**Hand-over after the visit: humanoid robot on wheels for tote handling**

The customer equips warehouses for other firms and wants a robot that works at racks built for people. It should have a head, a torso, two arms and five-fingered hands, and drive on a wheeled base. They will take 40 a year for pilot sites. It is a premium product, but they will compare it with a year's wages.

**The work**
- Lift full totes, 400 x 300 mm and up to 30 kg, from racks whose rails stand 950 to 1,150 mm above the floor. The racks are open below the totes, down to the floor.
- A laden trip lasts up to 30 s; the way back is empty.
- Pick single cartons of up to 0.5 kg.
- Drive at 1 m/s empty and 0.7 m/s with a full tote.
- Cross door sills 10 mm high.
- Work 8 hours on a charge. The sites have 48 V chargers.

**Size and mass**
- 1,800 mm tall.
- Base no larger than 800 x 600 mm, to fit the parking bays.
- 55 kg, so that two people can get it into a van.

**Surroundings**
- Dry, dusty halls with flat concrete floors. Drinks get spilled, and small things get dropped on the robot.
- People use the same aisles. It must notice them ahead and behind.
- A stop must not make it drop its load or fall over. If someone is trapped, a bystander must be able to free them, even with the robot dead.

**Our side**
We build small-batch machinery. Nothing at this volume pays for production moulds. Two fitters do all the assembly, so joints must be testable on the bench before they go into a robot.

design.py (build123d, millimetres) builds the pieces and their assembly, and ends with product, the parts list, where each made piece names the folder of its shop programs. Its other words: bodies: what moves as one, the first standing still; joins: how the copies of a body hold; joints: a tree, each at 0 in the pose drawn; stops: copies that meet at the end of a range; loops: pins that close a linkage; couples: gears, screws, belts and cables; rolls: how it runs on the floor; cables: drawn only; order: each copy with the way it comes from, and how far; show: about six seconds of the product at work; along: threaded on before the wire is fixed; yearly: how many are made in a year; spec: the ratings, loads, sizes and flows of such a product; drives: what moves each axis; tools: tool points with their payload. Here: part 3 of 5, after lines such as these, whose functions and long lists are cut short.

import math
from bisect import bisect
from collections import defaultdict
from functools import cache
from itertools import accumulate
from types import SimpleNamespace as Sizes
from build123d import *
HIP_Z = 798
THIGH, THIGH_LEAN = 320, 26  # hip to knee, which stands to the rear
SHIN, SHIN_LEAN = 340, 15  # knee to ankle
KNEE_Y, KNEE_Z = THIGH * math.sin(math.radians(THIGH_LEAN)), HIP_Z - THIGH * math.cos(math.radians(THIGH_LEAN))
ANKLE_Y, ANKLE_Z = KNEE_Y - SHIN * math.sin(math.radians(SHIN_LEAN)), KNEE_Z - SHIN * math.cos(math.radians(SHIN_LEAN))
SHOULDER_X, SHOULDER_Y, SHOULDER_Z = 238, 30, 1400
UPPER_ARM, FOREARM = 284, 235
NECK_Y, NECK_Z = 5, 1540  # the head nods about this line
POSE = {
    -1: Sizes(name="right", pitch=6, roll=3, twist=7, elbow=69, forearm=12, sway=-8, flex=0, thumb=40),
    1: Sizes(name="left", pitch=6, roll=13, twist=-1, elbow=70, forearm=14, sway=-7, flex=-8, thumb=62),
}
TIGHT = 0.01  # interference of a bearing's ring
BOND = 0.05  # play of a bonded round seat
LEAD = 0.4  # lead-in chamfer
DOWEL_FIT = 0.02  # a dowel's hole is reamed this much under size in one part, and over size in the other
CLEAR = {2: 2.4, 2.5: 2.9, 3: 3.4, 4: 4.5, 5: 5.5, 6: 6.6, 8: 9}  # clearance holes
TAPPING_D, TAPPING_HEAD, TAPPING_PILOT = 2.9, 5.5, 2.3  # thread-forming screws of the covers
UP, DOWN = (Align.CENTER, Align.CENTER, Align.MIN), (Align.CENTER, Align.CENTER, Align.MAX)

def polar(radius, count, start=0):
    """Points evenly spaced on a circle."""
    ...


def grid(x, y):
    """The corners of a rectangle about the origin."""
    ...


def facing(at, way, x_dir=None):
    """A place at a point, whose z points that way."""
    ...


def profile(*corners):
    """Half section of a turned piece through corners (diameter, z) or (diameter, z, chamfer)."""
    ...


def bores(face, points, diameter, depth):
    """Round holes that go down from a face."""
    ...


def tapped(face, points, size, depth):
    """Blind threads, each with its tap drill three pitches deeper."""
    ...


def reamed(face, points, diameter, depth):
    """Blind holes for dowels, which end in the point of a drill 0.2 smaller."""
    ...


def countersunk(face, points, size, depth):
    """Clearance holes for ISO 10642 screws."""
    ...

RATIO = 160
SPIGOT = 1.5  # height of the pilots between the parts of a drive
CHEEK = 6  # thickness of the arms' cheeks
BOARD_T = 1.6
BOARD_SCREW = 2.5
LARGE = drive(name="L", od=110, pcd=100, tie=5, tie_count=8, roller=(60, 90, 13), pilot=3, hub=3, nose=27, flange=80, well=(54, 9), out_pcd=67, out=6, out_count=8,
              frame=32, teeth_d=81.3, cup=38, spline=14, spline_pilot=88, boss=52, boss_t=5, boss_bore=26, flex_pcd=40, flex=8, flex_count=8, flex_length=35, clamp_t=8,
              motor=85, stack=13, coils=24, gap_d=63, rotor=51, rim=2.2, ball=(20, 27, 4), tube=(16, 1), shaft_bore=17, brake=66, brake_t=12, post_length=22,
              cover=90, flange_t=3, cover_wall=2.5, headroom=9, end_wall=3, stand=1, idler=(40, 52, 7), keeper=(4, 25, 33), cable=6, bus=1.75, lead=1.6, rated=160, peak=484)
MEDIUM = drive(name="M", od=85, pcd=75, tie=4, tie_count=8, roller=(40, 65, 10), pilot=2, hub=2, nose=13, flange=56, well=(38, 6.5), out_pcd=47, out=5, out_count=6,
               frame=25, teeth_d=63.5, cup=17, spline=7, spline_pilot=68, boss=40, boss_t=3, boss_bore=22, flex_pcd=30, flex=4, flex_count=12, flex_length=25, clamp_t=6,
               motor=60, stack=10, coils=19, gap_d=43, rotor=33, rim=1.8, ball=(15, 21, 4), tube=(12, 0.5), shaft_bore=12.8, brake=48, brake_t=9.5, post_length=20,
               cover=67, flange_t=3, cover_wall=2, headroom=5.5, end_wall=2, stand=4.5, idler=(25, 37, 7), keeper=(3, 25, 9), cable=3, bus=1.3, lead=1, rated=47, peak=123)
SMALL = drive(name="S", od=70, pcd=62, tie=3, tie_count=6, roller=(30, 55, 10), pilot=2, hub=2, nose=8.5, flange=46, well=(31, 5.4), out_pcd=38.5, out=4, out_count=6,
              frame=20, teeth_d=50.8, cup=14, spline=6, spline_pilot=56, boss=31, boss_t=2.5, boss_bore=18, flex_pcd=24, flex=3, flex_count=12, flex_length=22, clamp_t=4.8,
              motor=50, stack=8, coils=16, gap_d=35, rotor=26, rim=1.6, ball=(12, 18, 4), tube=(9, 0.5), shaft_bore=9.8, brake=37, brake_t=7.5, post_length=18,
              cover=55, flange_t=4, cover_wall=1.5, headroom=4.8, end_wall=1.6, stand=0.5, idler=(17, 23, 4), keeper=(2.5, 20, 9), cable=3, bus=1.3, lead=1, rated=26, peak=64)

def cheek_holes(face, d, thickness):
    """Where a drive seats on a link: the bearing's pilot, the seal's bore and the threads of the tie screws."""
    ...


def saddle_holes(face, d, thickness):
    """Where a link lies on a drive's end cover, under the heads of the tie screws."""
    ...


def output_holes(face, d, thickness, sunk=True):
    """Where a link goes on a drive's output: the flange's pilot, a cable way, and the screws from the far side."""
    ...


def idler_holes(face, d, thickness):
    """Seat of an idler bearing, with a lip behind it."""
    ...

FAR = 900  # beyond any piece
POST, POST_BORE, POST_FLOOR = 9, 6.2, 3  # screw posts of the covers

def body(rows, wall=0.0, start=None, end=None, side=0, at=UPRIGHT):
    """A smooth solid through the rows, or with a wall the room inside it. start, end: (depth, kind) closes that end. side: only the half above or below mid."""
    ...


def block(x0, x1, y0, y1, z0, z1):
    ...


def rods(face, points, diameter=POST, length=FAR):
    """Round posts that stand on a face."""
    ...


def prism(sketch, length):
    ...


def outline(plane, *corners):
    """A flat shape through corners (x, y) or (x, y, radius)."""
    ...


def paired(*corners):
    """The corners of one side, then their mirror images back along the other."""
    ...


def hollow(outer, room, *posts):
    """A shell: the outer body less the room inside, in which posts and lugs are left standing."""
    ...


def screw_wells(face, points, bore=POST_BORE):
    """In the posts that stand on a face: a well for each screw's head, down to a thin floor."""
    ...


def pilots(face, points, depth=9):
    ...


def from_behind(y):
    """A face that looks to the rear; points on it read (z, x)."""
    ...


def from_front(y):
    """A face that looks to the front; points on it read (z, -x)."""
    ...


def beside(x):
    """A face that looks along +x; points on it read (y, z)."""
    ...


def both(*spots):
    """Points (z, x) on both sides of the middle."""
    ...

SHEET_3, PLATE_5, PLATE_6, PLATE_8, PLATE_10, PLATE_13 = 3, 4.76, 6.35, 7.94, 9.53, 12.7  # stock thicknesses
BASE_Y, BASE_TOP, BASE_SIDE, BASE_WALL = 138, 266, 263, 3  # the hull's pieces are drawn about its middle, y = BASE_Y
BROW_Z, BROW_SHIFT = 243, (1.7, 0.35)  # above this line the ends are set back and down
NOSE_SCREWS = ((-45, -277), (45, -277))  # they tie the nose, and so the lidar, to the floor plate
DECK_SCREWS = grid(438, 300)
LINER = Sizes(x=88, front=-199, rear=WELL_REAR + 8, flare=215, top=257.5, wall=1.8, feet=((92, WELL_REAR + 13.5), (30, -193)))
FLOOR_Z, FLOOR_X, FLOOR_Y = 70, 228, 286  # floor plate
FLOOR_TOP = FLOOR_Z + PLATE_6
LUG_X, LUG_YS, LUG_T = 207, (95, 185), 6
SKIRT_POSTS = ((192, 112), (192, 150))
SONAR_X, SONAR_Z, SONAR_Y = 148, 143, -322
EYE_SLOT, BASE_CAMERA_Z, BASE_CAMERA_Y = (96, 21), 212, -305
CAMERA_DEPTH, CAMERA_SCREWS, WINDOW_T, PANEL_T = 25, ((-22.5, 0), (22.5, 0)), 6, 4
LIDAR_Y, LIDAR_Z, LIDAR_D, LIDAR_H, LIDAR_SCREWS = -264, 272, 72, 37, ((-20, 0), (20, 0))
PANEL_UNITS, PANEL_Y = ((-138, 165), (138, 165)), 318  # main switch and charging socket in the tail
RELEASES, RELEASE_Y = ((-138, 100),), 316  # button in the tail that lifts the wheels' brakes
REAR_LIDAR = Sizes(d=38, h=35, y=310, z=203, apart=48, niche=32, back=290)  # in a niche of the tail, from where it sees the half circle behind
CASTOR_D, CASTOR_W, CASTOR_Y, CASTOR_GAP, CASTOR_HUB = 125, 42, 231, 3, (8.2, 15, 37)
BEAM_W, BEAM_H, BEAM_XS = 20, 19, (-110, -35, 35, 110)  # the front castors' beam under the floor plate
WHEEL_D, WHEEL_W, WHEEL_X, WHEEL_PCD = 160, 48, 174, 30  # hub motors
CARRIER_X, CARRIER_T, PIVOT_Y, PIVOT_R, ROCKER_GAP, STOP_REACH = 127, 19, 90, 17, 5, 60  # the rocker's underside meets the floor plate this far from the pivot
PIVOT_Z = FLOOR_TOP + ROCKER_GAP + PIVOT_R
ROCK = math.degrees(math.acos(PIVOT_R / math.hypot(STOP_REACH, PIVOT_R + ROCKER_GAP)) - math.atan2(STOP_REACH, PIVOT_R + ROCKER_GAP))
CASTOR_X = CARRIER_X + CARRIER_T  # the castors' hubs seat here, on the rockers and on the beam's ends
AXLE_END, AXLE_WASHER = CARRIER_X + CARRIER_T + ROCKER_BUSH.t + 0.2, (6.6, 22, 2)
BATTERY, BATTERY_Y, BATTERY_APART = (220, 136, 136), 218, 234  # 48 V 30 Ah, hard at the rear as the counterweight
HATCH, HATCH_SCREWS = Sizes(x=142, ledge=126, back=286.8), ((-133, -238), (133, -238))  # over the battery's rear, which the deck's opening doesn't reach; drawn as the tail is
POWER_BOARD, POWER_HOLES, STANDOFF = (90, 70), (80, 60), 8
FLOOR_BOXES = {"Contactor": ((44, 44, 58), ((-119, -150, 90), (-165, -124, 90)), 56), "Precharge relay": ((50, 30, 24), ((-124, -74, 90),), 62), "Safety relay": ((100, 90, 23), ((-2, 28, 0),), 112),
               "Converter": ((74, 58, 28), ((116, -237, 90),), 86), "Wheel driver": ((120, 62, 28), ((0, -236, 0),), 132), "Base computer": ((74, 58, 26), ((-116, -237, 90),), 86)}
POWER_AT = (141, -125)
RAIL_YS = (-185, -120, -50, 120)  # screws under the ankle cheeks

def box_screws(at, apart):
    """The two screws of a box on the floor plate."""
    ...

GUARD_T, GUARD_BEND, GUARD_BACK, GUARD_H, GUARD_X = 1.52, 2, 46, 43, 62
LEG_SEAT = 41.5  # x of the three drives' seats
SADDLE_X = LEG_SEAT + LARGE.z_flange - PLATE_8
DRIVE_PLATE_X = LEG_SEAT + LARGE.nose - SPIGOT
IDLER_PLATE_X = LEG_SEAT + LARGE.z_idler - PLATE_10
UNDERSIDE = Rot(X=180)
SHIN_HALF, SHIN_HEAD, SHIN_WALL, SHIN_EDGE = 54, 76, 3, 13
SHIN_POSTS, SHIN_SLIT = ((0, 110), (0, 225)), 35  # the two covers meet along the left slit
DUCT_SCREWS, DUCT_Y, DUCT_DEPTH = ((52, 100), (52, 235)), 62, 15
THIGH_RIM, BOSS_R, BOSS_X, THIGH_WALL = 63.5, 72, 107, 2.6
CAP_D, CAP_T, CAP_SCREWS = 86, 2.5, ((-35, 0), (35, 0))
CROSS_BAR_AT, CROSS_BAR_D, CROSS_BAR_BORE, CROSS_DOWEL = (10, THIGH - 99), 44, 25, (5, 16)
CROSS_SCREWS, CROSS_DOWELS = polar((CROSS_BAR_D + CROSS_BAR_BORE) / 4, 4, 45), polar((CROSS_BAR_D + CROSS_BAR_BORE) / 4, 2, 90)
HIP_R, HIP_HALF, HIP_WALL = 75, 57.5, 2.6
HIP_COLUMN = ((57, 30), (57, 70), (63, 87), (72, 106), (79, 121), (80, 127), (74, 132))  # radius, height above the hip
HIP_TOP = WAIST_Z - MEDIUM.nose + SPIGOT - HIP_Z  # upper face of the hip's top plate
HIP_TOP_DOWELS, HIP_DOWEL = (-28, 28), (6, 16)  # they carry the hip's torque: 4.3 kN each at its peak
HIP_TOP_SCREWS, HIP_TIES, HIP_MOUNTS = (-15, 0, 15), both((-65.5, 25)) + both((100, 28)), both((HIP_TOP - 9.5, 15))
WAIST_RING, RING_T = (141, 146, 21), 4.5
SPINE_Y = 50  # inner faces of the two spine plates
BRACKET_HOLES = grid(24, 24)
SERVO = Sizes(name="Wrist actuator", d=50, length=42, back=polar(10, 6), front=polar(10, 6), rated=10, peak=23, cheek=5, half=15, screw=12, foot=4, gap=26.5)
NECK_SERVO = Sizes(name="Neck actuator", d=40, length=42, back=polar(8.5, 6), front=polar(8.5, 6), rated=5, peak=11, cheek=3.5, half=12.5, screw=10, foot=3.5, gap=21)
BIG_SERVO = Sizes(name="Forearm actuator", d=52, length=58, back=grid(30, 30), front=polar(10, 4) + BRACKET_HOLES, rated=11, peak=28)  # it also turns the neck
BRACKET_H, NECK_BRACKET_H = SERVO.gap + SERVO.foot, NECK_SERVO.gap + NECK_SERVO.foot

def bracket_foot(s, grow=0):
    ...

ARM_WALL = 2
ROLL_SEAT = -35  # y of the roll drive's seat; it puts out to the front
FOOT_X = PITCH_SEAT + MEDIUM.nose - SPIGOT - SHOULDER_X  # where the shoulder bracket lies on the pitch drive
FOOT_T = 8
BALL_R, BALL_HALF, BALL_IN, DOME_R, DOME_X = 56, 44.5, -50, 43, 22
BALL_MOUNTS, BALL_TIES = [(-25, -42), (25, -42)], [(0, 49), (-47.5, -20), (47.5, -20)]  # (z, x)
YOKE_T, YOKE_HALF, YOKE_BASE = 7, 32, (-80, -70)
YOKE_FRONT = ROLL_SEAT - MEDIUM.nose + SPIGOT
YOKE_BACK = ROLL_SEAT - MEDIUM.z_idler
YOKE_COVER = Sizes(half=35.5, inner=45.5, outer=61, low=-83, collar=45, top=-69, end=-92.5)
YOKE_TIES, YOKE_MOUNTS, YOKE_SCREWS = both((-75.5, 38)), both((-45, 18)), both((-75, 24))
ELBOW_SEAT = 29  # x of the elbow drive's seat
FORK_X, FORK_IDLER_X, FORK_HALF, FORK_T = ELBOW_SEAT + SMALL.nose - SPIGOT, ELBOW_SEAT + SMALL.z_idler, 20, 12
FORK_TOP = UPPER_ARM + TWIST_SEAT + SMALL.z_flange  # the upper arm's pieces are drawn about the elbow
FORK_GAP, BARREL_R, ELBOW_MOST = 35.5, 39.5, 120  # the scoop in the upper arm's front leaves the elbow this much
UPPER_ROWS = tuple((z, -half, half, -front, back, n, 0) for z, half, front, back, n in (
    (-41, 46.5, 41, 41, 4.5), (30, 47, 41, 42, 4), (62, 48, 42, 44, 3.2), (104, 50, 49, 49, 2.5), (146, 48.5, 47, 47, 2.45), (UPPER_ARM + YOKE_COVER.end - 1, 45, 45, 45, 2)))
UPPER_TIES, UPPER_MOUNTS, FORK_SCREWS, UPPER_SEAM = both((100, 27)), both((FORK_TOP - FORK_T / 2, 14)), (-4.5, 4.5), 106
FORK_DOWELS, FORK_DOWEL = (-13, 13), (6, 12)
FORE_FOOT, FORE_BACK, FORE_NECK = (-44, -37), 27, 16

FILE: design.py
FORE_ROWS = tuple((-z, -half, half, -front, back, n, 0) for z, half, front, back, n in (
    (FOREARM - 11, 37, 37, 37, 2), (195, 38.5, 38.5, 38.5, 2), (125, 42, 42, 42, 2.1), (78, 42.5, 39, 43, 2.4), (46, 39.5, 32, 40, 3.2), (14, 38, 30, 33, 3.5)))
FORE_TIES, FORE_MOUNTS = both((-165, 25)), both((sum(FORE_FOOT) / 2, 8))
TUBE_LENGTH = FOREARM - BRACKET_H + FORE_FOOT[0] - BIG_SERVO.length
TUBE_PORT, TUBE_BEARING, TUBE_BEARING_AT = 28, (30, 42, 7), 48  # the tube's second bearing, and its place from the actuator's output
SLEEVE_D, SLEEVE_NOSE = BIG_SERVO.d + BOND + 4, TUBE_BEARING[1] + 5
FORE_SADDLES = ((-95, SLEEVE_D), (-151, SLEEVE_NOSE))  # ribs in the covers, which pass a tote that lies on the forearm to the sleeve: place and diameter
WRIST = 2 * BRACKET_H  # between the two wrist axes


def make_shoulder_bracket():
    """Its foot goes on the pitch drive."""
    with BuildPart() as bracket:
        with BuildSketch(Plane.XZ.offset(-ROLL_SEAT)):
            Circle(MEDIUM.od / 2 + 0.5)
            Rectangle(-FOOT_X, 60, align=(Align.MAX, Align.CENTER))
            fillet([v for v in vertices() if FOOT_X + 1 < v.X < 0], 12)
        extrude(amount=CHEEK)
        extrude(outline(Plane.YZ.offset(FOOT_X), (ROLL_SEAT, -30), (16, -30), (32, -14), (32, 14), (16, 30), (ROLL_SEAT, 30)), FOOT_T)
        cheek_holes(facing((0, ROLL_SEAT, 0), (0, 1, 0)), MEDIUM, CHEEK)
        bores(from_behind(ROLL_SEAT), BALL_MOUNTS, 3, CHEEK)
        output_holes(facing((FOOT_X, 0, 0), (-1, 0, 0)), MEDIUM, FOOT_T, sunk=False)
    return bracket.part


def shoulder_block(wall):
    r, x0 = BALL_R - wall, BALL_IN - wall
    with BuildPart() as ball:
        with BuildSketch(Plane.XZ):
            with BuildLine():
                lean = math.radians(7)
                rim = ThreePointArc((-r * math.sin(lean), r * math.cos(lean)), (r, 0), (-r * math.sin(lean), -r * math.cos(lean)))
                end = (rim @ 0).Y - ((rim @ 0).X - x0) * math.tan(lean)
                Polyline(rim @ 0, (x0, end), (x0, -end), rim @ 1)
            make_face()
        extrude(amount=BALL_HALF - wall, both=True)
        fillet([e for e in ball.edges() if abs(e.center().Y) > 30 and e.center().X > x0 + 1], 13 - wall)
        with Locations(Location((DOME_X, 0, 0), (45, 90, 0)) * Rot(Z=20)):
            Sphere(DOME_R - wall)
    return ball.part


def make_shoulder_cover(side):
    """Front (-1) or rear (1) half of the barrel with its outer dome. The rear half is screwed to the bracket's cheek, the front half to the rear one."""
    with BuildPart() as cover:
        hollow(shoulder_block(0), shoulder_block(ARM_WALL), *rods(from_behind(-FAR / 2), BALL_TIES))
        add(block(-FAR, FAR, *sorted((0, side * FAR)), -FAR, FAR), mode=Mode.INTERSECT)
        add(rods(from_behind(20) if side > 0 else from_front(-20), [(0, 0)], MEDIUM.idler[0] + 6 if side > 0 else MEDIUM.flange + 2), mode=Mode.SUBTRACT)
        if side > 0:
            add(rods(from_behind(ROLL_SEAT), BALL_MOUNTS, POST, BALL_HALF - 1 - ROLL_SEAT))
            screw_wells(from_behind(0), BALL_TIES)
            screw_wells(from_behind(ROLL_SEAT), BALL_MOUNTS)
        else:
            pilots(from_behind(0), BALL_TIES)
    return cover.part


def yoke_leg(plane, half, low):
    with BuildSketch(plane) as sketch:
        Circle(half)
        Rectangle(2 * half, -low, align=(Align.CENTER, Align.MAX))
    return sketch.sketch


def make_yoke():
    """Its leg goes on the roll drive, its base on the upper arm's drive.."""
    low, top = YOKE_BASE
    with BuildPart() as yoke:
        extrude(yoke_leg(Plane.XZ.offset(-YOKE_FRONT), YOKE_HALF, low), YOKE_T)
        add(block(-YOKE_HALF, YOKE_HALF, YOKE_FRONT, YOKE_BACK, low, top))
        output_holes(facing((0, YOKE_FRONT, 0), (0, 1, 0)), MEDIUM, YOKE_T)
        output_holes(facing((0, 0, low), (0, 0, -1), (0, 1, 0)), SMALL, top - low, sunk=False)
        tapped(from_behind(YOKE_BACK), YOKE_SCREWS, 4, 9)
        bores(from_behind(YOKE_BACK), [(top - 4.3, 0)], 5.2, YOKE_BACK)  # cable way
    return yoke.part


def make_yoke_plate():
    """The yoke's idler leg, drawn flat with its inner face up.."""
    face = Pos(Z=PLATE_8)
    with BuildPart() as plate:
        extrude(yoke_leg(Plane.XY, YOKE_HALF, YOKE_BASE[0]), PLATE_8)
        extrude(outline(Plane.XY, *paired((8, YOKE_BASE[0]), (8, -30, 4))), PLATE_8, mode=Mode.SUBTRACT)
        idler_holes(face, MEDIUM, PLATE_8)
        bores(face, [(x, z) for z, x in YOKE_SCREWS], CLEAR[4], PLATE_8)
        bores(face, [(x, z) for z, x in YOKE_MOUNTS], 3, PLATE_8)
    return plate.part


def make_yoke_cover(rear):
    """A cap over one leg of the yoke, with half of the collar; drawn as the rear one."""
    c, w = YOKE_COVER, ARM_WALL
    with BuildPart() as cover:
        extrude(yoke_leg(Plane.XZ.offset(-c.outer), c.half, c.low), c.outer - c.inner)
        fillet(cover.faces().sort_by(Axis.Y)[-1].edges(), 3)
        add(block(-c.half, c.half, 0, c.inner, c.low, c.top))
        add(Solid.make_cylinder(c.collar, c.top - c.end, Plane((0, 0, c.end)), 180))
        room = prism(yoke_leg(Plane.XZ.offset(w - c.outer), c.half - w, c.low + w), c.outer)
        add(room.cut(*rods(from_behind(YOKE_BACK + PLATE_8), YOKE_MOUNTS)) if rear else room, mode=Mode.SUBTRACT)
        add(rods(Pos(Z=c.end), [(0, 0)], 2 * (c.collar - w), YOKE_BASE[0] - c.end - 0.5), mode=Mode.SUBTRACT)
        if rear:
            screw_wells(from_behind(0), YOKE_TIES)
            screw_wells(from_behind(YOKE_BACK + PLATE_8), YOKE_MOUNTS)
        else:
            pilots(from_front(0), YOKE_TIES)
    return cover.part


def about_x(*corners):
    """The corners of one side, then their mirror images about X."""
    return [*corners, *((x, -y, *radius) for x, y, *radius in corners[::-1])]


def fork_leg(plane):
    return outline(plane, *paired((26, -26, 25), (26, 14, 20), (FORK_HALF, 40, 30), (FORK_HALF, FORK_TOP)))


def make_elbow_fork():
    """Its saddle hangs under the upper arm's drive, its leg goes on the elbow drive.."""
    with BuildPart() as fork:
        extrude(fork_leg(Plane.YZ.offset(FORK_X)), CHEEK)
        extrude(outline(Plane.XY.offset(FORK_TOP), *about_x((FORK_IDLER_X, FORK_HALF), (-20, 36), (20, 36), (FORK_X - 3, FORK_HALF, 5), (FORK_X, FORK_HALF))), -FORK_T)
        output_holes(facing((FORK_X, 0, 0), (-1, 0, 0)), SMALL, CHEEK)
        saddle_holes(Pos(Z=FORK_TOP), SMALL, FORK_T)
        edge = facing((FORK_IDLER_X, 0, FORK_TOP - FORK_T / 2), (-1, 0, 0))
        tapped(edge, [(y, 0) for y in FORK_SCREWS], 3, 7)
        reamed(edge, [(y, 0) for y in FORK_DOWELS], FORK_DOWEL[0] + DOWEL_FIT, FORK_DOWEL[1] - PLATE_5 + 0.8)
        tapped(from_behind(36), UPPER_MOUNTS, 3, 7)
    return fork.part


def make_fork_plate():
    """The elbow's idler leg, drawn flat with its inner face up.."""
    with BuildPart() as plate:
        extrude(fork_leg(Plane.XY), PLATE_5)
        extrude(outline(Plane.XY, *paired((8, 22, 4), (8, 75, 4))), PLATE_5, mode=Mode.SUBTRACT)  # cable way
        idler_holes(Pos(Z=PLATE_5), SMALL, PLATE_5)
        countersunk(UNDERSIDE, [(y, FORK_T / 2 - FORK_TOP) for y in FORK_SCREWS], 3, PLATE_5)
        bores(Pos(Z=PLATE_5), [(y, FORK_TOP - FORK_T / 2) for y in FORK_DOWELS], FORK_DOWEL[0] - DOWEL_FIT, PLATE_5)
    return plate.part


def elbow_gap(grow, half):
    """The room that the forearm sweeps between the upper arm's cheeks."""
    with BuildSketch(Plane.YZ.offset(-half)) as sketch:
        Circle(BARREL_R + 1.2 + grow)
        Polygon((0, -90), (90, -90), (90, -8 + grow), (30, 14 + grow), (0, 40 + 1.3 * grow), (-22, 53 + 1.3 * grow), (-90, 107 + 1.3 * grow), (-90, -90), align=None)
    return prism(sketch.sketch, 2 * half)


def make_upper_arm_cover(side):
    """Front (-1) or rear (1) half, down to the round cheeks of the elbow."""
    ends = dict(start=(41, "y"), side=side)
    bosses = lambda wall: [Solid.make_cone(38 - wall, 31 - wall, 9.5 - wall, Plane(facing((s * 40, 0, 0), (s, 0, 0), (0, -side, 0)))) & block(-FAR, FAR, *sorted((-side * wall, side * FAR)), -FAR, FAR) for s in (-1, 1)]
    posts = rods(from_behind(-FAR / 2), UPPER_TIES) + rods(from_behind(36), UPPER_MOUNTS)
    with BuildPart() as cover:
        hollow(body(UPPER_ROWS, **ends).fuse(*bosses(0)), body(UPPER_ROWS, ARM_WALL, **ends).fuse(*bosses(ARM_WALL)), elbow_gap(ARM_WALL, FORK_GAP - 0.2), *posts)
        add(elbow_gap(0, FORK_GAP), mode=Mode.SUBTRACT)
        add(block(-FAR, FAR, -FAR, FAR, UPPER_SEAM - 0.5, UPPER_SEAM + 0.5) - body(UPPER_ROWS, 0.6, **ends), mode=Mode.SUBTRACT)
        if side > 0:
            screw_wells(from_behind(0), UPPER_TIES)
            screw_wells(from_behind(36), UPPER_MOUNTS)
        else:
            pilots(from_behind(0), UPPER_TIES)
    return cover.part


def make_forearm_bracket():
    """The elbow drive seats on its cheek."""
    low, top = FORE_FOOT
    with BuildPart() as bracket:
        with BuildSketch(Plane.YZ.offset(ELBOW_SEAT)):
            Circle(SMALL.od / 2 + 1)
            Rectangle(2 * FORE_NECK, -low, align=(Align.CENTER, Align.MAX))
            fillet([v for v in vertices() if low + 1 < v.Y < -1], 5)
        extrude(amount=CHEEK)
        extrude(outline(Plane.XY.offset(low), *about_x((-22, 16), (-14, FORE_BACK), (14, FORE_BACK), (ELBOW_SEAT - 3, FORE_NECK, 5), (ELBOW_SEAT, FORE_NECK))), top - low)
        cheek_holes(facing((ELBOW_SEAT, 0, 0), (-1, 0, 0)), SMALL, CHEEK)
        bores(Pos(Z=top), BIG_SERVO.back, CLEAR[3], top - low)
        tapped(from_behind(FORE_BACK), FORE_MOUNTS, 3, 7)
    return bracket.part


def make_forearm_cover(side):
    """Front (-1) or rear (1) half: the elbow's barrel, and the taper to the wrist."""
    half = block(-FAR, FAR, *sorted((0, side * FAR)), -FAR, FAR)
    barrel = lambda wall: Solid.make_cylinder(BARREL_R - wall, 2 * (FORK_GAP - 0.5) + wall, Plane(facing((0.5 - FORK_GAP - wall / 2, 0, 0), (1, 0, 0), (0, -side, 0))))
    with BuildSketch(Plane.YZ) as cheek:  # what the upper arm's cheeks sweep
        Circle(42.5)
        Rectangle(88, 75, rotation=ELBOW_MOST, align=(Align.CENTER, Align.MIN))
    saddles = [block(-FAR, FAR, -FAR, FAR, z - 1.5, z + 1.5).cut(*rods(Pos(Z=-FAR / 2), [(0, 0)], d + 0.2)) for z, d in FORE_SADDLES]
    posts = rods(from_behind(-FAR / 2), FORE_TIES) + rods(from_behind(FORE_BACK), FORE_MOUNTS)
    with BuildPart() as cover:
        hollow(body(FORE_ROWS, side=side).fuse(barrel(0) & half), body(FORE_ROWS, ARM_WALL, side=side).fuse(barrel(ARM_WALL)), *posts, *saddles)
        add([prism(cheek.sketch, 20).moved(Pos(X=x)) for x in (FORK_GAP - 0.6, -FORK_GAP - 19.4)], mode=Mode.SUBTRACT)
        if side > 0:
            screw_wells(from_behind(0), FORE_TIES)
            screw_wells(from_behind(FORE_BACK), FORE_MOUNTS)
        else:
            pilots(from_behind(0), FORE_TIES)
    return cover.part


def make_forearm_tube():
    """From the forearm's actuator, on z = 0, to the wrist.."""
    length, (bore, _, width), z0 = TUBE_LENGTH, TUBE_BEARING, TUBE_BEARING_AT
    with BuildPart() as tube:
        revolve(profile((9, 0), (bore - 0.2, 0, LEAD), (bore - 0.2, z0 - 1), (bore + TIGHT, z0 - 0.5), (bore + TIGHT, z0 + width), (32, z0 + width), (32, length - 20), (41, length - 14), (41, length, LEAD), (27, length), (27, 4), (9, 4)), Axis.Z)
        bores(Pos(Z=4), BIG_SERVO.front[:4], CLEAR[3], 4)
        tapped(Pos(Z=length), BRACKET_HOLES, 3, 8)
        bores(beside(17), [(0, length - TUBE_PORT)], 9, 8)  # cable way
    return tube.part


def make_forearm_sleeve():
    """Bonded over the actuator's case, in line with it. It holds the tube's second bearing, which takes the hand's moment off the actuator's output. Drawn as the tube is.."""
    (_, outer, width), z0, case, face = TUBE_BEARING, TUBE_BEARING_AT, BIG_SERVO.d + BOND, -1
    with BuildPart() as sleeve:
        revolve(profile((case, face - 25, LEAD), (SLEEVE_D, face - 25, LEAD), (SLEEVE_D, face + 3), (SLEEVE_NOSE, z0 - 6), (SLEEVE_NOSE, z0 + width, LEAD), (outer - TIGHT, z0 + width, LEAD), (outer - TIGHT, z0),
                        (outer - 3, z0), (outer - 3, z0 - 2), (outer + 1, z0 - 6), (case - 3, face + 3), (case - 3, face), (case, face)), Axis.Z)
    return sleeve.part


def make_cuff():
    """The black cuff. Its web is bonded round the foot of the upper bracket, and stays out of the joint between the two brackets."""
    z0, z1 = -SERVO.gap, 0.5 - BRACKET_H
    with BuildPart() as cuff:
        revolve(profile((64.2, -2), (67.6, -2, 0.6), (66.8, -12), (64.6, -BRACKET_H - 3, 1), (61, -BRACKET_H - 3), (61, z1), (0, z1), (0, z0), (61, z0), (63.2, -12)), Axis.Z)
        extrude(outline(Plane.XY, *[(-x, y) for x, y in bracket_foot(SERVO, BOND)]), -BRACKET_H, mode=Mode.SUBTRACT)
        add(rods(beside(-FAR / 2), [(0, 0)], 30), mode=Mode.SUBTRACT)  # the driver reaches the brackets' screws here
    return cuff.part


# ---------------------------------------------------------------- Hands, drawn about the second wrist axis: fingers to -z, thumb to -y, and the right hand's palm to +x
PALM = ((-79, -41.5, 41.5, -12, 12, 5, 0), (-68, -41, 41, -14, 14, 4.5, 0), (-50, -37, 36, -16, 15, 3.4, 0), (-BRACKET_H, -28, 28, -17, 17, 2.8, 0))
PALM_AT = Plane((0, 0, 0), x_dir=(0, 0, 1), z_dir=(-1, 0, 0))  # rows then read (z, y0, y1, -x1, -x0, n, mid)
KNUCKLE_X, KNUCKLE_Z, FINGER_YS = -2, -90, (-30.75, -10.25, 10.25, 30.75)
GEARBOX = Sizes(r=6.5, half=6, length=34)  # worm gear motors
PALM_SPLIT = KNUCKLE_X + GEARBOX.r
PALM_SCREWS = ((-20.5, -68), (20.5, -68), (25, -52))  # (y, z)
# A load stands on the ball of the hand and its rubber pad, which are higher than the open fingers and the wrist's actuator
HEEL_Z, HEEL_X, HEEL_FOOT, PAD, PAD_T = -58, 24, (52, 38), (32, 30), 3
THUMB_AXIS, THUMB_KNUCKLE, THUMB_SLANT = (3, -31, -43), (36, -25), 48
FINGER_HALF, FINGER_R, SLOT = 9, 9, 1.1
# Lengths of the two segments; anchor and CRANK are the link's pins, from the knuckle and from the middle joint, as (x, z)
LONG, SHORT, CRANK = Sizes(name="long", near=42, far=46, anchor=(9.2, -4)), Sizes(name="short", near=31, far=36, anchor=(9.2, -6.5)), (-4.6, 3.9)
PIN, KEY, HUB_D, LINK_T = 2, 4, 8, 1.52
ANCHOR_TAIL = Sizes(t=3, neck=3.5, start=10.7, head=19, end=24)  # of a finger's anchor, from the knuckle
CURL, CURL_MOST = 18, 70
HAND_BOARD, HAND_BOARD_AT = (5, 36, 15), (-9.5, 1.2, -48.3)
FINGERS = ("index", "middle finger", "ring finger", "little finger")


def link_length(size):
    return math.dist(size.anchor, (CRANK[0], CRANK[1] - size.near))


def middle_bend(size, curl):
    """How far the crossed link bends the middle joint when the knuckle is curled."""
    anchor = (Rot(Y=curl) * Pos(size.anchor[0], 0, size.anchor[1])).position + Vector(0, 0, size.near)
    arm, reach = math.hypot(*CRANK), anchor.length
    spread = math.acos((arm**2 + reach**2 - link_length(size) ** 2) / (2 * arm * reach))
    return math.degrees(math.atan2(anchor.Z, anchor.X) + spread - math.atan2(CRANK[1], CRANK[0]))

def make_finger_motor():
    """Drawn about its output: the finger runs to -z and closes to +x."""
    g = GEARBOX
    with BuildPart() as motor:
        extrude(outline(Plane.XZ, *paired((g.r, -g.r, g.r - 0.1), (g.r, g.length))), g.half, both=True)
        add(rods(from_behind(-g.half), [(0, 0)], HUB_D + 0.1, 2 * g.half), mode=Mode.SUBTRACT)
    return motor.part


def square_bore(play):
    Box(KEY + play, 2 * FINGER_HALF, KEY + play, mode=Mode.SUBTRACT)


def make_finger_hub():
    with BuildPart() as hub:
        add(rods(from_behind(-GEARBOX.half - 0.3), [(0, 0)], HUB_D, 2 * GEARBOX.half + 0.6))
        square_bore(0)
    return hub.part


def make_finger_key():
    with BuildPart() as key:
        Box(KEY, 2 * FINGER_HALF, KEY)
    return key.part


def make_pin(length):
    """A solid hinge pin. Its knurled end bites into the nylon; link and segment turn on its smooth middle."""
    with BuildPart() as pin:
        revolve(profile((0, 0), (PIN, 0, 0.2), (PIN, length, 0.2), (0, length)), Axis.Z)
    return pin.part


def make_near_segment(near):
    """A channel that is open to the palm's side and keyed to the motor's hub."""
    inner = GEARBOX.half + 0.4
    with BuildPart() as segment:
        extrude(outline(Plane.XZ, *paired((FINGER_R + 0.4, FINGER_R, FINGER_R - 0.1), (FINGER_R - 1, -near - 7.5, 7.4))), FINGER_HALF, both=True)
        chamfer([e for e in segment.edges() if abs(e.center().Y) > FINGER_HALF - 0.1], 1.2)
        add(block(-GEARBOX.r - 0.6, FAR, -inner, inner, -FAR, FAR), mode=Mode.SUBTRACT)
        add([block(-FAR, 0, -inner, inner, -1, FAR), block(-FAR, 0, -inner, inner, -FAR, 8.5 - near)], mode=Mode.SUBTRACT)
        square_bore(BOND)
        bores(from_behind(FINGER_HALF), [(-near, 0)], PIN, 2 * FINGER_HALF)
    return segment.part


def make_far_segment(far):
    """Middle and tip of a finger in one, with a crease where they bend."""
    knee, tip = -0.52 * far, (0.17 * far, -far)
    with BuildPart() as segment:
        extrude(outline(Plane.XZ, (-8, -8.5), (-8, knee - 2, 10), (tip[0] - 6.5, tip[1] - 1, 5.5), (tip[0] + 6, tip[1] + 3, 5.5), (7.5, knee + 1, 10), (7.5, -14.8), (-3, -8.5)), FINGER_HALF - 0.6, both=True)
        fillet([e for e in segment.edges() if abs(e.center().Y) > FINGER_HALF - 0.7 and e.center().Z < -13.5], 4)
        extrude(outline(Plane.XZ, (-8, -9), (-8.2, 7.5, 6.5), (5, 7.5, 6), (5, -14)), GEARBOX.half, both=True)
        add(block(-FAR, FAR, -SLOT, SLOT, -7, FAR), mode=Mode.SUBTRACT)
        add(block(-FAR, -7.2, -FAR, FAR, knee - 0.5, knee + 0.5), mode=Mode.SUBTRACT)
        bores(from_behind(FINGER_HALF), [(0, 0)], PIN + 0.2, 2 * FINGER_HALF)
        bores(from_behind(FINGER_HALF), [CRANK[::-1]], PIN, 2 * FINGER_HALF)
    return segment.part


def make_finger_link(size):
    length = link_length(size)
    with BuildPart() as link:
        with BuildSketch():
            with Locations((0, 0), (length, 0)):
                Circle(2.5)
            Rectangle(length, 2.6, align=(Align.MIN, Align.CENTER))
            with Locations((0, 0), (length, 0)):
                Circle(PIN / 2 + 0.05, mode=Mode.SUBTRACT)
        extrude(amount=LINK_T)
    return link.part


@cache
def anchor_lug(x, z, top=12):
    """Slotted lug under a finger's motor, which holds the link's fixed pin."""
    with BuildPart() as lug:
        extrude(outline(Plane.XZ, (GEARBOX.r + 0.2, top), (GEARBOX.r + 0.2, z - 2.8, 2), (x + 2.6, z - 2.8, 2.5), (x + 2.8, top)), GEARBOX.half, both=True)
        add(block(-FAR, FAR, -SLOT, SLOT, -FAR, z + 4.5), mode=Mode.SUBTRACT)
        bores(from_behind(GEARBOX.half), [(z, x)], PIN, 2 * GEARBOX.half)
    return lug.part


def anchor_tail(play=0):
    """The T that lies between a finger's motor and the palm."""
    g, a = GEARBOX, ANCHOR_TAIL
    corners = paired((g.half + play, 2), (g.half + play, a.start + play), (a.neck + play, a.start + play), (a.neck + play, a.head - play), (g.half + play, a.head - play), (g.half + play, a.end + play))
    return prism(outline(Plane.YZ.offset(g.r), *corners), a.t)


def make_finger_anchor():
    """Bonded to a finger's motor, so that the whole finger is pinned together on the bench."""
    with BuildPart() as anchor:
        add(anchor_lug(*LONG.anchor, ANCHOR_TAIL.start))
        add(anchor_tail())
    return anchor.part


def motor_pocket(play=0.05):
    """Without play, the motor lies flush under the palm."""
    return block(-GEARBOX.r - play, GEARBOX.r + play, -GEARBOX.half - 0.05, GEARBOX.half + 0.05, 0, GEARBOX.length + 0.05)


def pad_at(x, size, radius):
    """A rounded rectangle that faces out of the palm."""
    with BuildSketch(Plane.YZ.offset(x)) as sketch:
        with Locations((0, HEEL_Z)):
            RectangleRounded(*size, radius)
    return sketch.sketch


def make_palm_pad():
    with BuildPart() as pad:
        with BuildSketch():
            RectangleRounded(*PAD, 8)
        extrude(amount=PAD_T)
    return pad.part


THUMB_MOTOR = Pos(*THUMB_AXIS) * Rot(X=-90)  # it lies across the palm, with its axis along the arm
THUMB_JOINT = Pos(0, -THUMB_KNUCKLE[0], THUMB_KNUCKLE[1]) * Rot(X=THUMB_SLANT - 90) * Rot(Z=90)  # the thumb's knuckle on its base


def make_palm(back, side):
    """The back of the hand, which holds five motors and the controller, or the plate that closes it."""
    x, y, z = THUMB_AXIS
    depth, wide, tall = HAND_BOARD
    with BuildPart() as palm:
        add(body(PALM, at=PALM_AT))
        add(block(PALM_SPLIT, FAR, -FAR, FAR, -FAR, -36), mode=Mode.SUBTRACT if back else Mode.INTERSECT)
        if not back:
            loft([pad_at(PALM_SPLIT + 5, HEEL_FOOT, 14), pad_at(HEEL_X, [v + 2 for v in PAD], 9)])
        add([motor_pocket(0).moved(Pos(KNUCKLE_X, v, KNUCKLE_Z)) for v in FINGER_YS] + [motor_pocket().moved(THUMB_MOTOR)], mode=Mode.SUBTRACT)
        add([block(-FAR, FAR, -FAR, y + 10.5, z - 10, z + 10), block(-4, FAR, -FAR, y + 10.5, z - 15, z)], mode=Mode.SUBTRACT)  # the thumb's base swings here
        add(rods(Pos(x, y, z), [(0, 0)], 1.6 * KEY), mode=Mode.SUBTRACT)  # and its key goes in here
        pilots(Pos(Z=-BRACKET_H), BRACKET_HOLES, 7.5)
        if back:
            add(block(-12, PALM_SPLIT, y + 14, y + 14 + wide + 0.4, z - 13, z - 12.6 + tall), mode=Mode.SUBTRACT)
            add([block(-2, 2, 15, 30, -48, -BRACKET_H), block(-8.5, -4, -32, 32, -57.5, -54), block(-7.4, -4.6, -FAR, -14, -42, -BRACKET_H)], mode=Mode.SUBTRACT)  # ways of the cable and of the motors' six-core leads
            pilots(beside(PALM_SPLIT), PALM_SCREWS, 8)
        else:
            add([anchor_tail(0.15).moved(Pos(KNUCKLE_X, v, KNUCKLE_Z)) for v in FINGER_YS], mode=Mode.SUBTRACT)
            screw_wells(beside(PALM_SPLIT), PALM_SCREWS)
        if side > 0:
            mirror(about=Plane.YZ, mode=Mode.REPLACE)
    return palm.part


def make_hand_board():
    with BuildPart() as board:
        Box(*HAND_BOARD)
    return board.part


def make_thumb_base():
    """A fork on the thumb's swing motor, and a slanting sleeve for its flexing motor; drawn about the swing axis, reaching to -y."""
    g, inner = GEARBOX, GEARBOX.half + 0.4
    with BuildPart() as base:
        with Locations(THUMB_JOINT * Pos(Z=10.5)):
            Box(2 * g.r + 5, 2 * g.half + 5, g.length - 8, align=UP)
        fillet(base.edges().filter_by(lambda e: e.length > 20), 2.5)
        extrude(outline(Plane.XY, *paired((8.5, 8.5, 8.4), (8.5, -17))), FINGER_HALF, both=True)
        add(anchor_lug(*SHORT.anchor).moved(THUMB_JOINT))
        add(motor_pocket().moved(THUMB_JOINT), mode=Mode.SUBTRACT)
        bores(THUMB_JOINT * Pos(Z=g.length + 14), [(0, 0)], 2.5, 15)  # the leads' way
        add(block(-FAR, FAR, -g.r - 0.8, FAR, -inner, inner), mode=Mode.SUBTRACT)
        Box(KEY + BOND, KEY + BOND, 4 * FINGER_HALF, mode=Mode.SUBTRACT)
    return base.part


# ---------------------------------------------------------------- Layout: where each copy lies, what it moves with, and how it goes in
places, bodies = defaultdict(list), defaultdict(list, base=[])
joins, joints, couples, loops, drives, cables, stops, tools = [], [], [], [], [], [], [], []


def point(place, *at):
    return [round(v, 3) for v in (place * Pos(*at)).position]


def along(place, *way):
    return [round(v, 5) for v in (place * Pos(*way)).position - place.position]


def put(name, place, body):
    """One more copy of a piece; gives the copy's name."""
    places[name].append(place)
    bodies[body].append(f"{name}-{len(places[name])}")
    return bodies[body][-1]


def step(steps, copies, way=None, travel=120):
    """A step of assembly: the copies come from that way."""
    copies = [copies] if isinstance(copies, str) else list(copies)
    steps.append({"put": copies, **({"from": way, "travel": travel} if way else {})})
    return copies[0]


def group(steps, name, own, way, travel=200):
    """What was built aside goes in as one."""
    steps.append({"group": name, "steps": own})
    step(steps, "@" + name, way, travel)


def screws(steps, kind, size, length, face, points, body, sunk=0):
    """Screws that go down into a face, which may lie sunk in a well; those in metal are set with medium threadlocker."""
    name = f"{kind} screw {'' if size == TAPPING_D else 'M'}{size}x{length}"
    step(steps, [put(name, face * Pos(*p), body) for p in points], along(face, 0, 0, 1), length + sunk + 2)


def dowels(steps, size, face, points, body, tight_in):
    """Dowels that are driven flush into a face, before the screws beside them are tightened."""
    pins = [put("Dowel {}x{}".format(*size), face * Pos(*p, -size[1]), body) for p in points]
    step(steps, pins, along(face, 0, 0, 1), size[1] + 2)
    joins.extend([pin, tight_in, "press"] for pin in pins)


def hinge(name, on, moves, place, limits=None, way=(0, 0, 1), **more):
    joints.append({"name": name, "type": "hinge", "on": on, "moves": moves, "at": point(place), "axis": along(place, *way), **({"range": limits} if limits else {}), **more})


def bearing(kind, place, inner_body, outer_body):
    return [put(f"{kind} inner", place, inner_body), put(f"{kind} outer", place, outer_body)]


def fit_drive(steps, name, d, place, turned, fixed, output, speed, clock=0, hung=False, ways=()):
    """Builds a drive on the bench and brings it to its seat from behind, or from the front if it is hung by its end cover.
    turned: its place as its output stands; clock: where the side cable way points; ways: those of "port" and "trunnion" that a cable takes."""
    rotor, front, back = f"{name} rotor", along(place, 0, 0, 1), along(place, 0, 0, -1)
    part = lambda piece, body, at=Pos(): put(f"{piece} {d.name}", (turned if body == output else place) * at, body)
    own, spindle, motor = [], [], []
    housing = step(own, part("Gear housing", fixed))
    rings = [part("Roller bearing inner", output), part("Roller bearing outer", fixed)]
    step(own, rings, front, 20)
    hub = step(own, part("Bearing hub", output), back, 60)
    flange = step(own, part("Output flange", output), front, 20)
    gears = [part("Flexspline", output), part("Circular spline", fixed)]
    step(own, gears, back, 60)
    clamp = step(own, part("Clamp ring", output), back, 60)
    screws(own, "Cap", d.flex, d.flex_length, turned * Pos(Z=d.well[1]), d.flexes, output)
    glue(own, f"Flange bush {d.name}", turned, output, front, flange)
    near = bearing(f"Rotor bearing {d.name}", place * Pos(Z=d.z_journal), rotor, output)
    step(own, near, back, 50)
    tube = step(own, part("Cable tube", output), back, 130)
    shaft = step(spindle, part("Rotor shaft", rotor))
    plug = step(spindle, part("Wave generator", rotor), front, 50)
    magnets = step(spindle, part("Motor rotor", rotor), back, 50)
    group(own, f"{name} spindle", spindle, back, 110)
    case = step(motor, part("Motor housing", fixed))
    far = bearing(f"Rotor bearing {d.name}", place * Pos(Z=d.z_bulkhead - d.ball[2]), rotor, fixed)
    step(motor, far, front, 40)
    stator = step(motor, part("Motor stator", fixed), front, 40)
    group(own, f"{name} motor", motor, back, 70)
    screws(own, "Cap", *d.keeper[:2], place * Pos(Z=-d.keeper[2]), d.keepers, fixed, d.keeper[2])
    brake = [part("Brake disc", rotor), part("Brake body", fixed)]
    step(own, brake, back, 30)
    fast = step(own, part("Motor magnet ring", rotor), back, 20)
    slow = step(own, part("Output magnet ring", output, Pos(Z=d.z_magnet - 3)), back, 20)
    board = step(own, part("Driver board", fixed, Pos(Z=d.z_board) * Rot(X=180)), back, 20)
    screws(own, "Cap", BOARD_SCREW, d.post_length, place * Pos(Z=d.z_board - BOARD_T) * Rot(X=180), d.posts, fixed)
    glue(own, f"Tube bush {d.name}", place * Pos(Z=d.z_board - BOARD_T), fixed, back, board, travel=10)
    cover = step(own, part("End cover", fixed, Rot(Z=clock)), back, 50)
    port = place * Rot(Z=clock) * Pos(Z=d.z_room + d.headroom / 2 + 0.3)
    if "port" in ways:
        glue(own, f"Grommet {d.name}", port * facing((d.cavity / 2, 0, 0), (1, 0, 0)), fixed, along(port, 1, 0, 0), cover, travel=10)
    if "trunnion" in ways:
        glue(own, f"Trunnion bush {d.name}", place * Pos(Z=d.z_idler - d.idler[2]), fixed, back, cover)
    joins.extend([[rings[1], housing, "press"], [tube, hub, "glue"], [slow, tube, "glue"], [near[1], clamp, "press"], [far[1], case, "press"], [stator, case, "glue"], [near[0], shaft, "press"],
                  [far[0], shaft, "glue"], [plug, shaft, "press"], [magnets, shaft, "glue"], [brake[0], shaft, "glue"], [fast, shaft, "glue"]])
    group(steps, f"{name} drive", own, front if hung else back, 150)
    hinge(rotor, fixed, rotor, place)
    drives.append({"joint": name, "by": [stator, magnets], "rated": d.rated, "peak": d.peak, "speed": speed, "brake": True})
    return Sizes(d=d, place=place, turned=turned, port=port, fixed=fixed, output=output, name=name, cover=cover, flange=flange, gears=[plug, gears[0]], ends=[])


def drive_joint(fitted, on, moves, way, limits):
    """The axis that a drive turns; way is its positive sense in the robot's frame."""
    sense = round(Vector(way).dot(Vector(along(fitted.place, 0, 0, 1))))
    hinge(fitted.name, on, moves, fitted.place, limits, (0, 0, sense))
    couples.append({"follows": f"{fitted.name} rotor", "drive": fitted.name, "ratio": -RATIO * sense * (1 if moves == fitted.output else -1), "between": fitted.gears, "unit": True})


def tie(steps, fitted, cheek, length, saddle=0):
    """The tie screws draw a drive onto its cheek, through a saddle if it has one; then the seal is pressed in."""
    d, place = fitted.d, fitted.place
    screws(steps, "Cap", d.tie, length, place * Pos(Z=d.z_flange - saddle) * Rot(X=180), d.ties, fitted.fixed)
    joins.append([step(steps, put(f"Shaft seal {d.name}", place * Pos(Z=d.pilot + 0.8), fitted.fixed), along(place, 0, 0, 1), 30), cheek, "press"])


def idler(steps, fitted):
    """The idler bearing goes on the end cover's trunnion; gives its outer ring."""
    d = fitted.d
    rings = bearing(f"Idler bearing {d.name}", fitted.place * Pos(Z=d.z_idler - d.idler[2]), fitted.fixed, fitted.output)
    step(steps, rings, along(fitted.place, 0, 0, -1), 20)
    joins.append([rings[0], fitted.cover, "press"])
    return rings[1]


def output_screws(steps, fitted, kind, length, thickness):
    d = fitted.d
    screws(steps, kind, d.out, length, fitted.turned * Pos(Z=d.nose - SPIGOT + thickness), d.outputs, fitted.output)


def glue(steps, name, place, body, way, *to, travel=30):
    """A piece that is bonded to others: caps, rings, side panels and light guides with thin tape that lets go again, the rest with epoxy."""
    copy = step(steps, put(name, place, body), way, travel)
    joins.extend([copy, other, "glue"] for other in to)
    return copy


def board_on_spacers(steps, name, face, holes, length, body):
    way = along(face, 0, 0, 1)
    step(steps, [put("Spacer", face * Pos(*p), body) for p in holes], way, 20)
    board = step(steps, put(name, face * Pos(Z=STANDOFF), body), way, 20)
    screws(steps, "Cap", 3, length, face * Pos(Z=STANDOFF + BOARD_T), holes, body)
    return board


def panel_unit(steps, name, nut, face, thickness, body):
    """A unit goes through a panel, and its nut comes from inside."""
    step(steps, put(name, face, body), along(face, 0, 0, 1), 45)
    step(steps, put(nut, face * Pos(Z=-thickness), body), along(face, 0, 0, -1), 35)


def depth_camera(steps, face, thickness, length, body, way):
    camera = step(steps, put("Depth camera", face, body), way, 40)
    screws(steps, "Cap", 3, length, face * Pos(Z=-thickness) * UNDERSIDE, CAMERA_SCREWS, body)
    return camera


def servo(steps, name, size, place, turned, fixed, output, way, speed):
    """A bought actuator; place and turned lie on its back."""
    halves = [put(f"{size.name} case", place, fixed), put(f"{size.name} output", turned, output)]
    drives.append({"joint": name, "by": halves, "rated": size.rated, "peak": size.peak, "speed": speed, "brake": True})
    return step(steps, halves, way, 70)


def span(low, high, drawn):
    """A joint's range, counted from where it stands."""
    return [low - drawn, high - drawn]


LEFT, RIGHT, REAR, FRONT, ABOVE, BELOW = [1, 0, 0], [-1, 0, 0], [0, 1, 0], [0, -1, 0], [0, 0, 1], [0, 0, -1]
order = []


# ---------------------------------------------------------------- Chassis
BASE = Pos(Y=BASE_Y)
FLOOR, UNDER_FLOOR = BASE * Pos(Z=FLOOR_TOP), BASE * Pos(Z=FLOOR_Z) * Rot(Y=180)
SIDES = {1: "left", -1: "right"}


def outward(side, x):
    """A face on that side of the robot, with its Y up."""
    return facing((side * x, 0, 0), (side, 0, 0), (0, side, 0))


def lay_castor(name, side, end, body):
    """It is rolled in from its end of the base, and screwed on from the side."""
    place = BASE * Pos(0, end * CASTOR_Y, CASTOR_D / 2) * outward(side, CASTOR_X)
    step(order, [put("Castor hub", place, body), put("Castor wheel", place, f"{name} wheel")], [0, end, 0], 130)
    screws(order, "Cap", 8, 55, place * Pos(Z=CASTOR_HUB[2]), [(0, 0)], body, CASTOR_GAP + CASTOR_W - CASTOR_HUB[2])
    hinge(f"{name} wheel", body, f"{name} wheel", place, way=(0, 0, side))


def lay_rocker(side, floor):
    """Drive wheel and rear castor on their rocker, which slides onto the axle from the side."""
    name, own, way = SIDES[side], [], [side, 0, 0]
    axle, rocker = BASE * Pos(Z=WHEEL_D / 2) * outward(side, CARRIER_X), f"{name} rocker"
    pivot = lambda x: BASE * Pos(0, PIVOT_Y, PIVOT_Z) * outward(side, x)
    carrier = step(own, put(f"Wheel carrier {name}", axle, rocker))
    for face in (pivot(CARRIER_X) * UNDERSIDE, pivot(CARRIER_X + CARRIER_T)):
        joins.append([step(own, put("Rocker bush", face, rocker), along(face, 0, 0, 1), 12), carrier, "press"])
    motor = [put("Hub motor stator", axle * Pos(Z=CARRIER_T), rocker), put("Hub motor wheel", axle * Pos(Z=CARRIER_T), f"{name} wheel")]
    step(own, motor, way, 20)
    screws(own, "Cap", 5, 25, axle * UNDERSIDE, polar(WHEEL_PCD / 2, 4, 45), rocker)
    group(order, f"{name} wheel unit", own, way, 140)
    step(order, put("Axle washer", pivot(AXLE_END), "base"), way, 10)
    screws(order, "Cap", 6, 16, pivot(AXLE_END + AXLE_WASHER[2]), [(0, 0)], "base")
    lay_castor(f"rear {name} castor", side, 1, rocker)
    hinge(rocker, "base", rocker, pivot(CARRIER_X), [-ROCK, ROCK], (0, 0, side), holds_by="load")  # the floor sets its angle
    stops.extend({"joint": rocker, "at": at, "between": [carrier, floor]} for at in (-ROCK, ROCK))
    hinge(f"{name} wheel", rocker, f"{name} wheel", axle, way=(0, 0, side))
    drives.append({"joint": f"{name} wheel", "by": motor, "rated": 7, "peak": 20, "speed": 860, "brake": True})


def lay_chassis():
    floor = step(order, put("Floor plate", BASE * Pos(Z=FLOOR_Z), "base"))
    step(order, put("Castor beam", BASE * Pos(0, -CASTOR_Y, FLOOR_Z), "base"), BELOW, 30)
    screws(order, "Cap", 6, 25, UNDER_FLOOR * Pos(Z=BEAM_H), [(x, -CASTOR_Y) for x in BEAM_XS], "base")
    for side, name in SIDES.items():
        lay_castor(f"front {name} castor", side, -1, "base")
    for name, (_, spots, apart) in FLOOR_BOXES.items():
        for x, y, turn in spots:
            step(order, put(name, FLOOR * Pos(x, y) * Rot(Z=turn), "base"), ABOVE)
            screws(order, "Cap", 4, 8, FLOOR * Pos(Z=2), box_screws((x, y, turn), apart), "base")
    board_on_spacers(order, "Base board", FLOOR * Pos(*POWER_AT), grid(*POWER_HOLES), 16, "base")
    liner = step(order, put("Well liner", BASE, "base"), ABOVE)
    screws(order, "Cap", 4, 8, FLOOR * Pos(Z=2), [(s * x, y) for x, y in LINER.feet for s in (-1, 1)], "base")
    glue(order, "Grommet L", Pos(0, ANKLE_Y, ANKLE_Z) * beside(LINER.x - 1), "base", LEFT, liner, travel=10)
    lay_shin()
    for side in SIDES:
        lay_rocker(side, floor)
    step(order, put("Battery", FLOOR * Pos(Y=BATTERY_Y), "base"), ABOVE)
    screws(order, "Cap", 6, 8, FLOOR * Pos(0, BATTERY_Y, 2), [(-BATTERY_APART / 2, 0), (BATTERY_APART / 2, 0)], "base")


def lay_hull():
    corners, middles = {}, {}
    for end, name in ((-1, "front"), (1, "rear")):
        own = []
        middles[end] = step(own, put("Hull nose" if end < 0 else "Hull tail", BASE * Rot(Z=90 + 90 * end), "base"))
        if end < 0:
            eye = BASE * facing((0, BASE_CAMERA_Y + CAMERA_DEPTH, BASE_CAMERA_Z), FRONT)
            camera = depth_camera(own, eye, PANEL_T, 8, "base", BELOW)
            glue(own, "Base window", eye * Pos(Z=CAMERA_DEPTH), "base", FRONT, camera)
            lidar = BASE * Pos(0, LIDAR_Y, LIDAR_Z)
            step(own, put("Lidar guard", lidar, "base"), ABOVE, 20)
            step(own, put("Lidar", lidar * Pos(Z=GUARD_T), "base"), FRONT, 90)
            screws(own, "Cap", 3, 20, lidar * Pos(Z=-14) * UNDERSIDE, LIDAR_SCREWS, "base")
            for x in (-SONAR_X, SONAR_X):
                panel_unit(own, "Sonar", "Panel nut M16", BASE * facing((x, SONAR_Y, SONAR_Z), FRONT), 6, "base")
        else:
            for unit, (x, z) in zip(("Main switch", "Charging socket"), PANEL_UNITS):
                panel_unit(own, unit, "Panel nut M22", BASE * facing((x, PANEL_Y, z), REAR), PANEL_T, "base")
            for x, z in RELEASES:
                panel_unit(own, "Release button", "Panel nut M16", BASE * facing((x, RELEASE_Y, z), REAR), PANEL_T, "base")
            lidar = BASE * Pos(0, REAR_LIDAR.y, REAR_LIDAR.z)
            step(own, put("Rear lidar", lidar, "base"), ABOVE, 50)
            screws(own, "Tapping", 2.9, 9.5, lidar * Pos(Z=2), [(s * REAR_LIDAR.apart / 2, 0) for s in (-1, 1)], "base")
        for side in SIDES:
            corners[side, end] = put("Hull corner A" if side == -end else "Hull corner B", BASE * Rot(Z=90 + 90 * end), "base")
            own.append({"put": [corners[side, end]], "path": [[0, -3 * end, -2], [30 * side, 0, 0]]})
            joins.append([corners[side, end], middles[end], "glue"])
        group(order, f"{name} hull", own, [0, end, 0], 330)
    glue(order, "Contact edge", BASE, "base", REAR, middles[1], corners[1, 1], corners[-1, 1])
    screws(order, "Cap", 4, 12, FLOOR * Pos(Z=LUG_T), [p for y in LUG_YS for p in grid(2 * LUG_X, 2 * y)], "base")
    screws(order, "Tapping", 2.9, 13, UNDER_FLOOR, NOSE_SCREWS, "base")
    for side, end in corners:
        step(order, put("Skirt A" if side == -end else "Skirt B", BASE * Rot(Z=90 + 90 * end), "base"), BELOW, 70)
    screws(order, "Tapping", 2.9, 13, FLOOR, [p for x, y in SKIRT_POSTS for p in grid(2 * x, 2 * y)], "base")
    for side in SIDES:
        face, way = BASE * outward(side, BASE_SIDE), [side, 0, 0]
        guide = glue(order, "Light guide", face, "base", way, corners[side, -1], corners[side, 1])
        glue(order, "Light strip", face, "base", way, guide)
        panel = glue(order, "Side panel", face * Pos(Z=SHEET_3), "base", way, guide)
        glue(order, "Side badge", face * Pos(Z=2 * SHEET_3), "base", way, panel)
    step(order, put("Battery hatch", BASE * Rot(Z=180), "base"), ABOVE, 60)
    screws(order, "Sunk tapping", 2.9, 9.5, BASE * Pos(Z=BASE_TOP - BROW_SHIFT[1]), [(-x, -y) for x, y in HATCH_SCREWS], "base")
    own = []
    deck = step(own, put("Deck", BASE * Pos(Z=BASE_TOP - SHEET_3), "base"))
    glue(own, "Trough", BASE, "base", BELOW, deck)
    order.extend([{"group": "deck", "steps": own}, {"put": ["@deck"], "path": [[0, 0, 5], [0, 300, 300]]}])
    screws(order, "Sunk tapping", 2.9, 9.5, BASE * Pos(Z=BASE_TOP), DECK_SCREWS, "base")


# ---------------------------------------------------------------- Leg, from the ankle up
ANKLE_AT, HIP_AT = Pos(0, ANKLE_Y, ANKLE_Z), Pos(Z=HIP_Z)
SHIN_AT, THIGH_AT = ANKLE_AT * Rot(X=-SHIN_LEAN), Pos(0, KNEE_Y, KNEE_Z) * Rot(X=THIGH_LEAN)
fitted = {}


def lay_shin():
    own, seat_at = [], SHIN_AT * beside(LEG_SEAT)
    plate = step(own, put("Shin drive plate", seat_at, "shin"))
    ankle = fitted["ankle"] = fit_drive(own, "ankle", LARGE, seat_at, ANKLE_AT * beside(LEG_SEAT), "shin", "base", 45, 45, ways=["port"])
    knee = fitted["knee"] = fit_drive(own, "knee", LARGE, seat_at * Pos(Y=SHIN), THIGH_AT * beside(LEG_SEAT), "shin", "thigh", 60, -45, ways=["port"])
    step(own, put("Shin saddle plate", SHIN_AT * beside(SADDLE_X), "shin"), RIGHT, 50)
    for each in (ankle, knee):
        tie(own, each, plate, 100, PLATE_8)
    for side, name in SIDES.items():
        face = SHIN_AT * outward(side, SHIN_HALF)
        cover = step(own, put(f"Shin cover {name}", SHIN_AT, "shin"), [side, 0, 0], 90)
        screws(own, "Sunk", 4, 12, face, SHIN_POSTS, "shin")
        glue(own, "Joint ring", face * Pos(Y=SHIN) * Rot(Z=-45 if side > 0 else 225), "shin", [side, 0, 0], cover)
    step(own, put("Cable duct", SHIN_AT, "shin"), RIGHT, 30)
    screws(own, "Tapping", 2.9, 9.5, SHIN_AT * outward(-1, SHIN_HALF + POST_FLOOR), [(-y, z) for y, z in DUCT_SCREWS], "shin")
    cheek = step(own, put("Ankle drive cheek", ANKLE_AT * beside(DRIVE_PLATE_X), "base"), LEFT, 30)
    output_screws(own, ankle, "Cap", 20, PLATE_10)
    glue(own, "Rocker axle", BASE * Pos(0, PIVOT_Y, PIVOT_Z) * beside(0), "base", RIGHT, cheek, travel=100)
    ring, knee.ring = idler(own, ankle), idler(own, knee)
    joins.append([ring, step(own, put("Ankle idler cheek", ANKLE_AT * beside(IDLER_PLATE_X), "base"), RIGHT, 100), "press"])
    group(order, "shin", own, ABOVE)
    screws(order, "Cap", 6, 20, UNDER_FLOOR, [(-x - PLATE_10 / 2, y) for x in (DRIVE_PLATE_X, IDLER_PLATE_X) for y in RAIL_YS], "base")
    drive_joint(ankle, "base", "shin", LEFT, span(-57, 18, -SHIN_LEAN))
    drive_joint(knee, "shin", "thigh", LEFT, span(0, 140, SHIN_LEAN + THIGH_LEAN))


def lay_hip(frame):
    """The hip is built up to the torso's frame before it goes between the thigh's plates."""
    own, seat_at = [], HIP_AT * beside(LEG_SEAT)
    cheek = step(own, put("Hip drive cheek", seat_at, "hip"))
    hip = fitted["hip"] = fit_drive(own, "hip", LARGE, seat_at, THIGH_AT * beside(LEG_SEAT) * Pos(Y=THIGH), "hip", "thigh", 60, 90, ways=["port"])
    saddle = step(own, put("Hip saddle cheek", HIP_AT * beside(SADDLE_X), "hip"), RIGHT, 50)
    tie(own, hip, cheek, 100, PLATE_8)
    group(own, "torso frame", frame, ABOVE, 60)
    for side, x, plate in ((1, LEG_SEAT + PLATE_8, cheek), (-1, -SADDLE_X, saddle)):
        row = HIP_AT * outward(side, x) * Pos(Y=HIP_TOP - PLATE_13 / 2)
        dowels(own, HIP_DOWEL, row, [(y, 0) for y in HIP_TOP_DOWELS], "hip", plate)
        screws(own, "Cap", 6, 16, row, [(y, 0) for y in HIP_TOP_SCREWS], "hip")
    covers = [step(own, put(f"Hip cover {name}", HIP_AT, "hip"), way, 100) for name, way in (("rear", REAR), ("front", FRONT))]
    screws(own, "Cap", 3, 8, HIP_AT * from_behind(38 + POST_FLOOR), HIP_MOUNTS, "hip")
    screws(own, "Tapping", 2.9, 9.5, HIP_AT * from_behind(POST_FLOOR), HIP_TIES, "hip")
    for cover, turn, way in zip(covers, (0, 180), (REAR, FRONT)):
        glue(own, "Waist ring", HIP_AT * Pos(Z=HIP_COLUMN[-1][1]) * Rot(Z=turn), "hip", way, cover, travel=80)
    for side in SIDES:
        face = HIP_AT * outward(side, HIP_HALF) * Rot(Z=90)
        for cover, half in zip(covers[::side], (face * Pos(Z=RING_T) * UNDERSIDE, face)):
            glue(own, "Hip ring", half, "hip", [side, 0, 0], cover)
    hip.ring = idler(own, hip)
    drive_joint(hip, "thigh", "hip", LEFT, span(-80, 35, -THIGH_LEAN))
    return own


def lay_thigh(upper):
    knee, hip = fitted["knee"], fitted["hip"]
    plates = {1: step(order, put("Thigh drive plate", THIGH_AT * beside(DRIVE_PLATE_X), "thigh"), LEFT, 30)}
    output_screws(order, knee, "Cap", 20, PLATE_10)
    group(order, "hip and torso frame", upper, RIGHT, 30)
    output_screws(order, hip, "Cap", 20, PLATE_10)
    step(order, put("Cross bar", THIGH_AT * beside(IDLER_PLATE_X + PLATE_10) * Pos(*CROSS_BAR_AT), "thigh"), RIGHT, 150)
    plates[-1] = step(order, put("Thigh idler plate", THIGH_AT * beside(IDLER_PLATE_X), "thigh"), RIGHT, 30)
    joins.extend([each.ring, plates[-1], "press"] for each in (knee, hip))
    for side, name in SIDES.items():
        face, way = lambda x: THIGH_AT * outward(side, x), [side, 0, 0]
        plate_face = DRIVE_PLATE_X + PLATE_10 if side > 0 else -IDLER_PLATE_X
        bar = face(plate_face) * Pos(side * CROSS_BAR_AT[0], CROSS_BAR_AT[1])
        dowels(order, CROSS_DOWEL, bar, CROSS_DOWELS, "thigh", plates[side])
        screws(order, "Cap", 5, 20, bar, CROSS_SCREWS, "thigh")
        liner, own = put(f"Thigh liner {name}", face(0), "thigh"), []
        order.append({"put": [liner], "path": [[-10 * side, 0, 0], along(THIGH_AT, 0, 400, 0)]})
        joins.append([liner, plates[side], "glue"])
        lower = step(own, put(f"Thigh cover {name}", face(0), "thigh"))
        halves = {0: lower, THIGH: glue(own, f"Thigh cover {name}", face(0) * Pos(Y=THIGH) * Rot(Z=180), "thigh", along(THIGH_AT, 0, 0, 1), lower)}
        group(order, f"{name} thigh cover", own, way, 50)
        screws(order, "Cap", 3, 10, face(plate_face + POST_FLOOR), [(x, at) for at in (0, THIGH) for x, _ in CAP_SCREWS], "thigh")
        for at, cover in halves.items():
            glue(order, "Thigh cap", face(BOSS_X - CAP_T) * Pos(Y=at), "thigh", way, cover)


# ---------------------------------------------------------------- Torso and head
SHOULDERS = Pos(0, SHOULDER_Y, SHOULDER_Z)
FLIP = {1: Pos(), -1: Rot(Y=180)}  # the right shoulder is the left one turned over
SPINE = {-1: facing((0, -SPINE_Y, 0), FRONT), 1: facing((0, SPINE_Y, 0), REAR, RIGHT)}
NECK_AT = Pos(0, NECK_Y, NECK_Z)
SERVO_BACK, NECK_SERVO_BACK = beside(-SERVO.length / 2), beside(-NECK_SERVO.length / 2)  # an actuator about its middle


def shoulder_at(side):
    return SHOULDERS * Pos(X=side * SHOULDER_X) * Rot(X=-POSE[side].pitch)


def bracket_screws(steps, place, body, s=SERVO):
    screws(steps, "Sunk", 3, s.screw, place * beside(s.length / 2 + s.cheek), s.back, body)
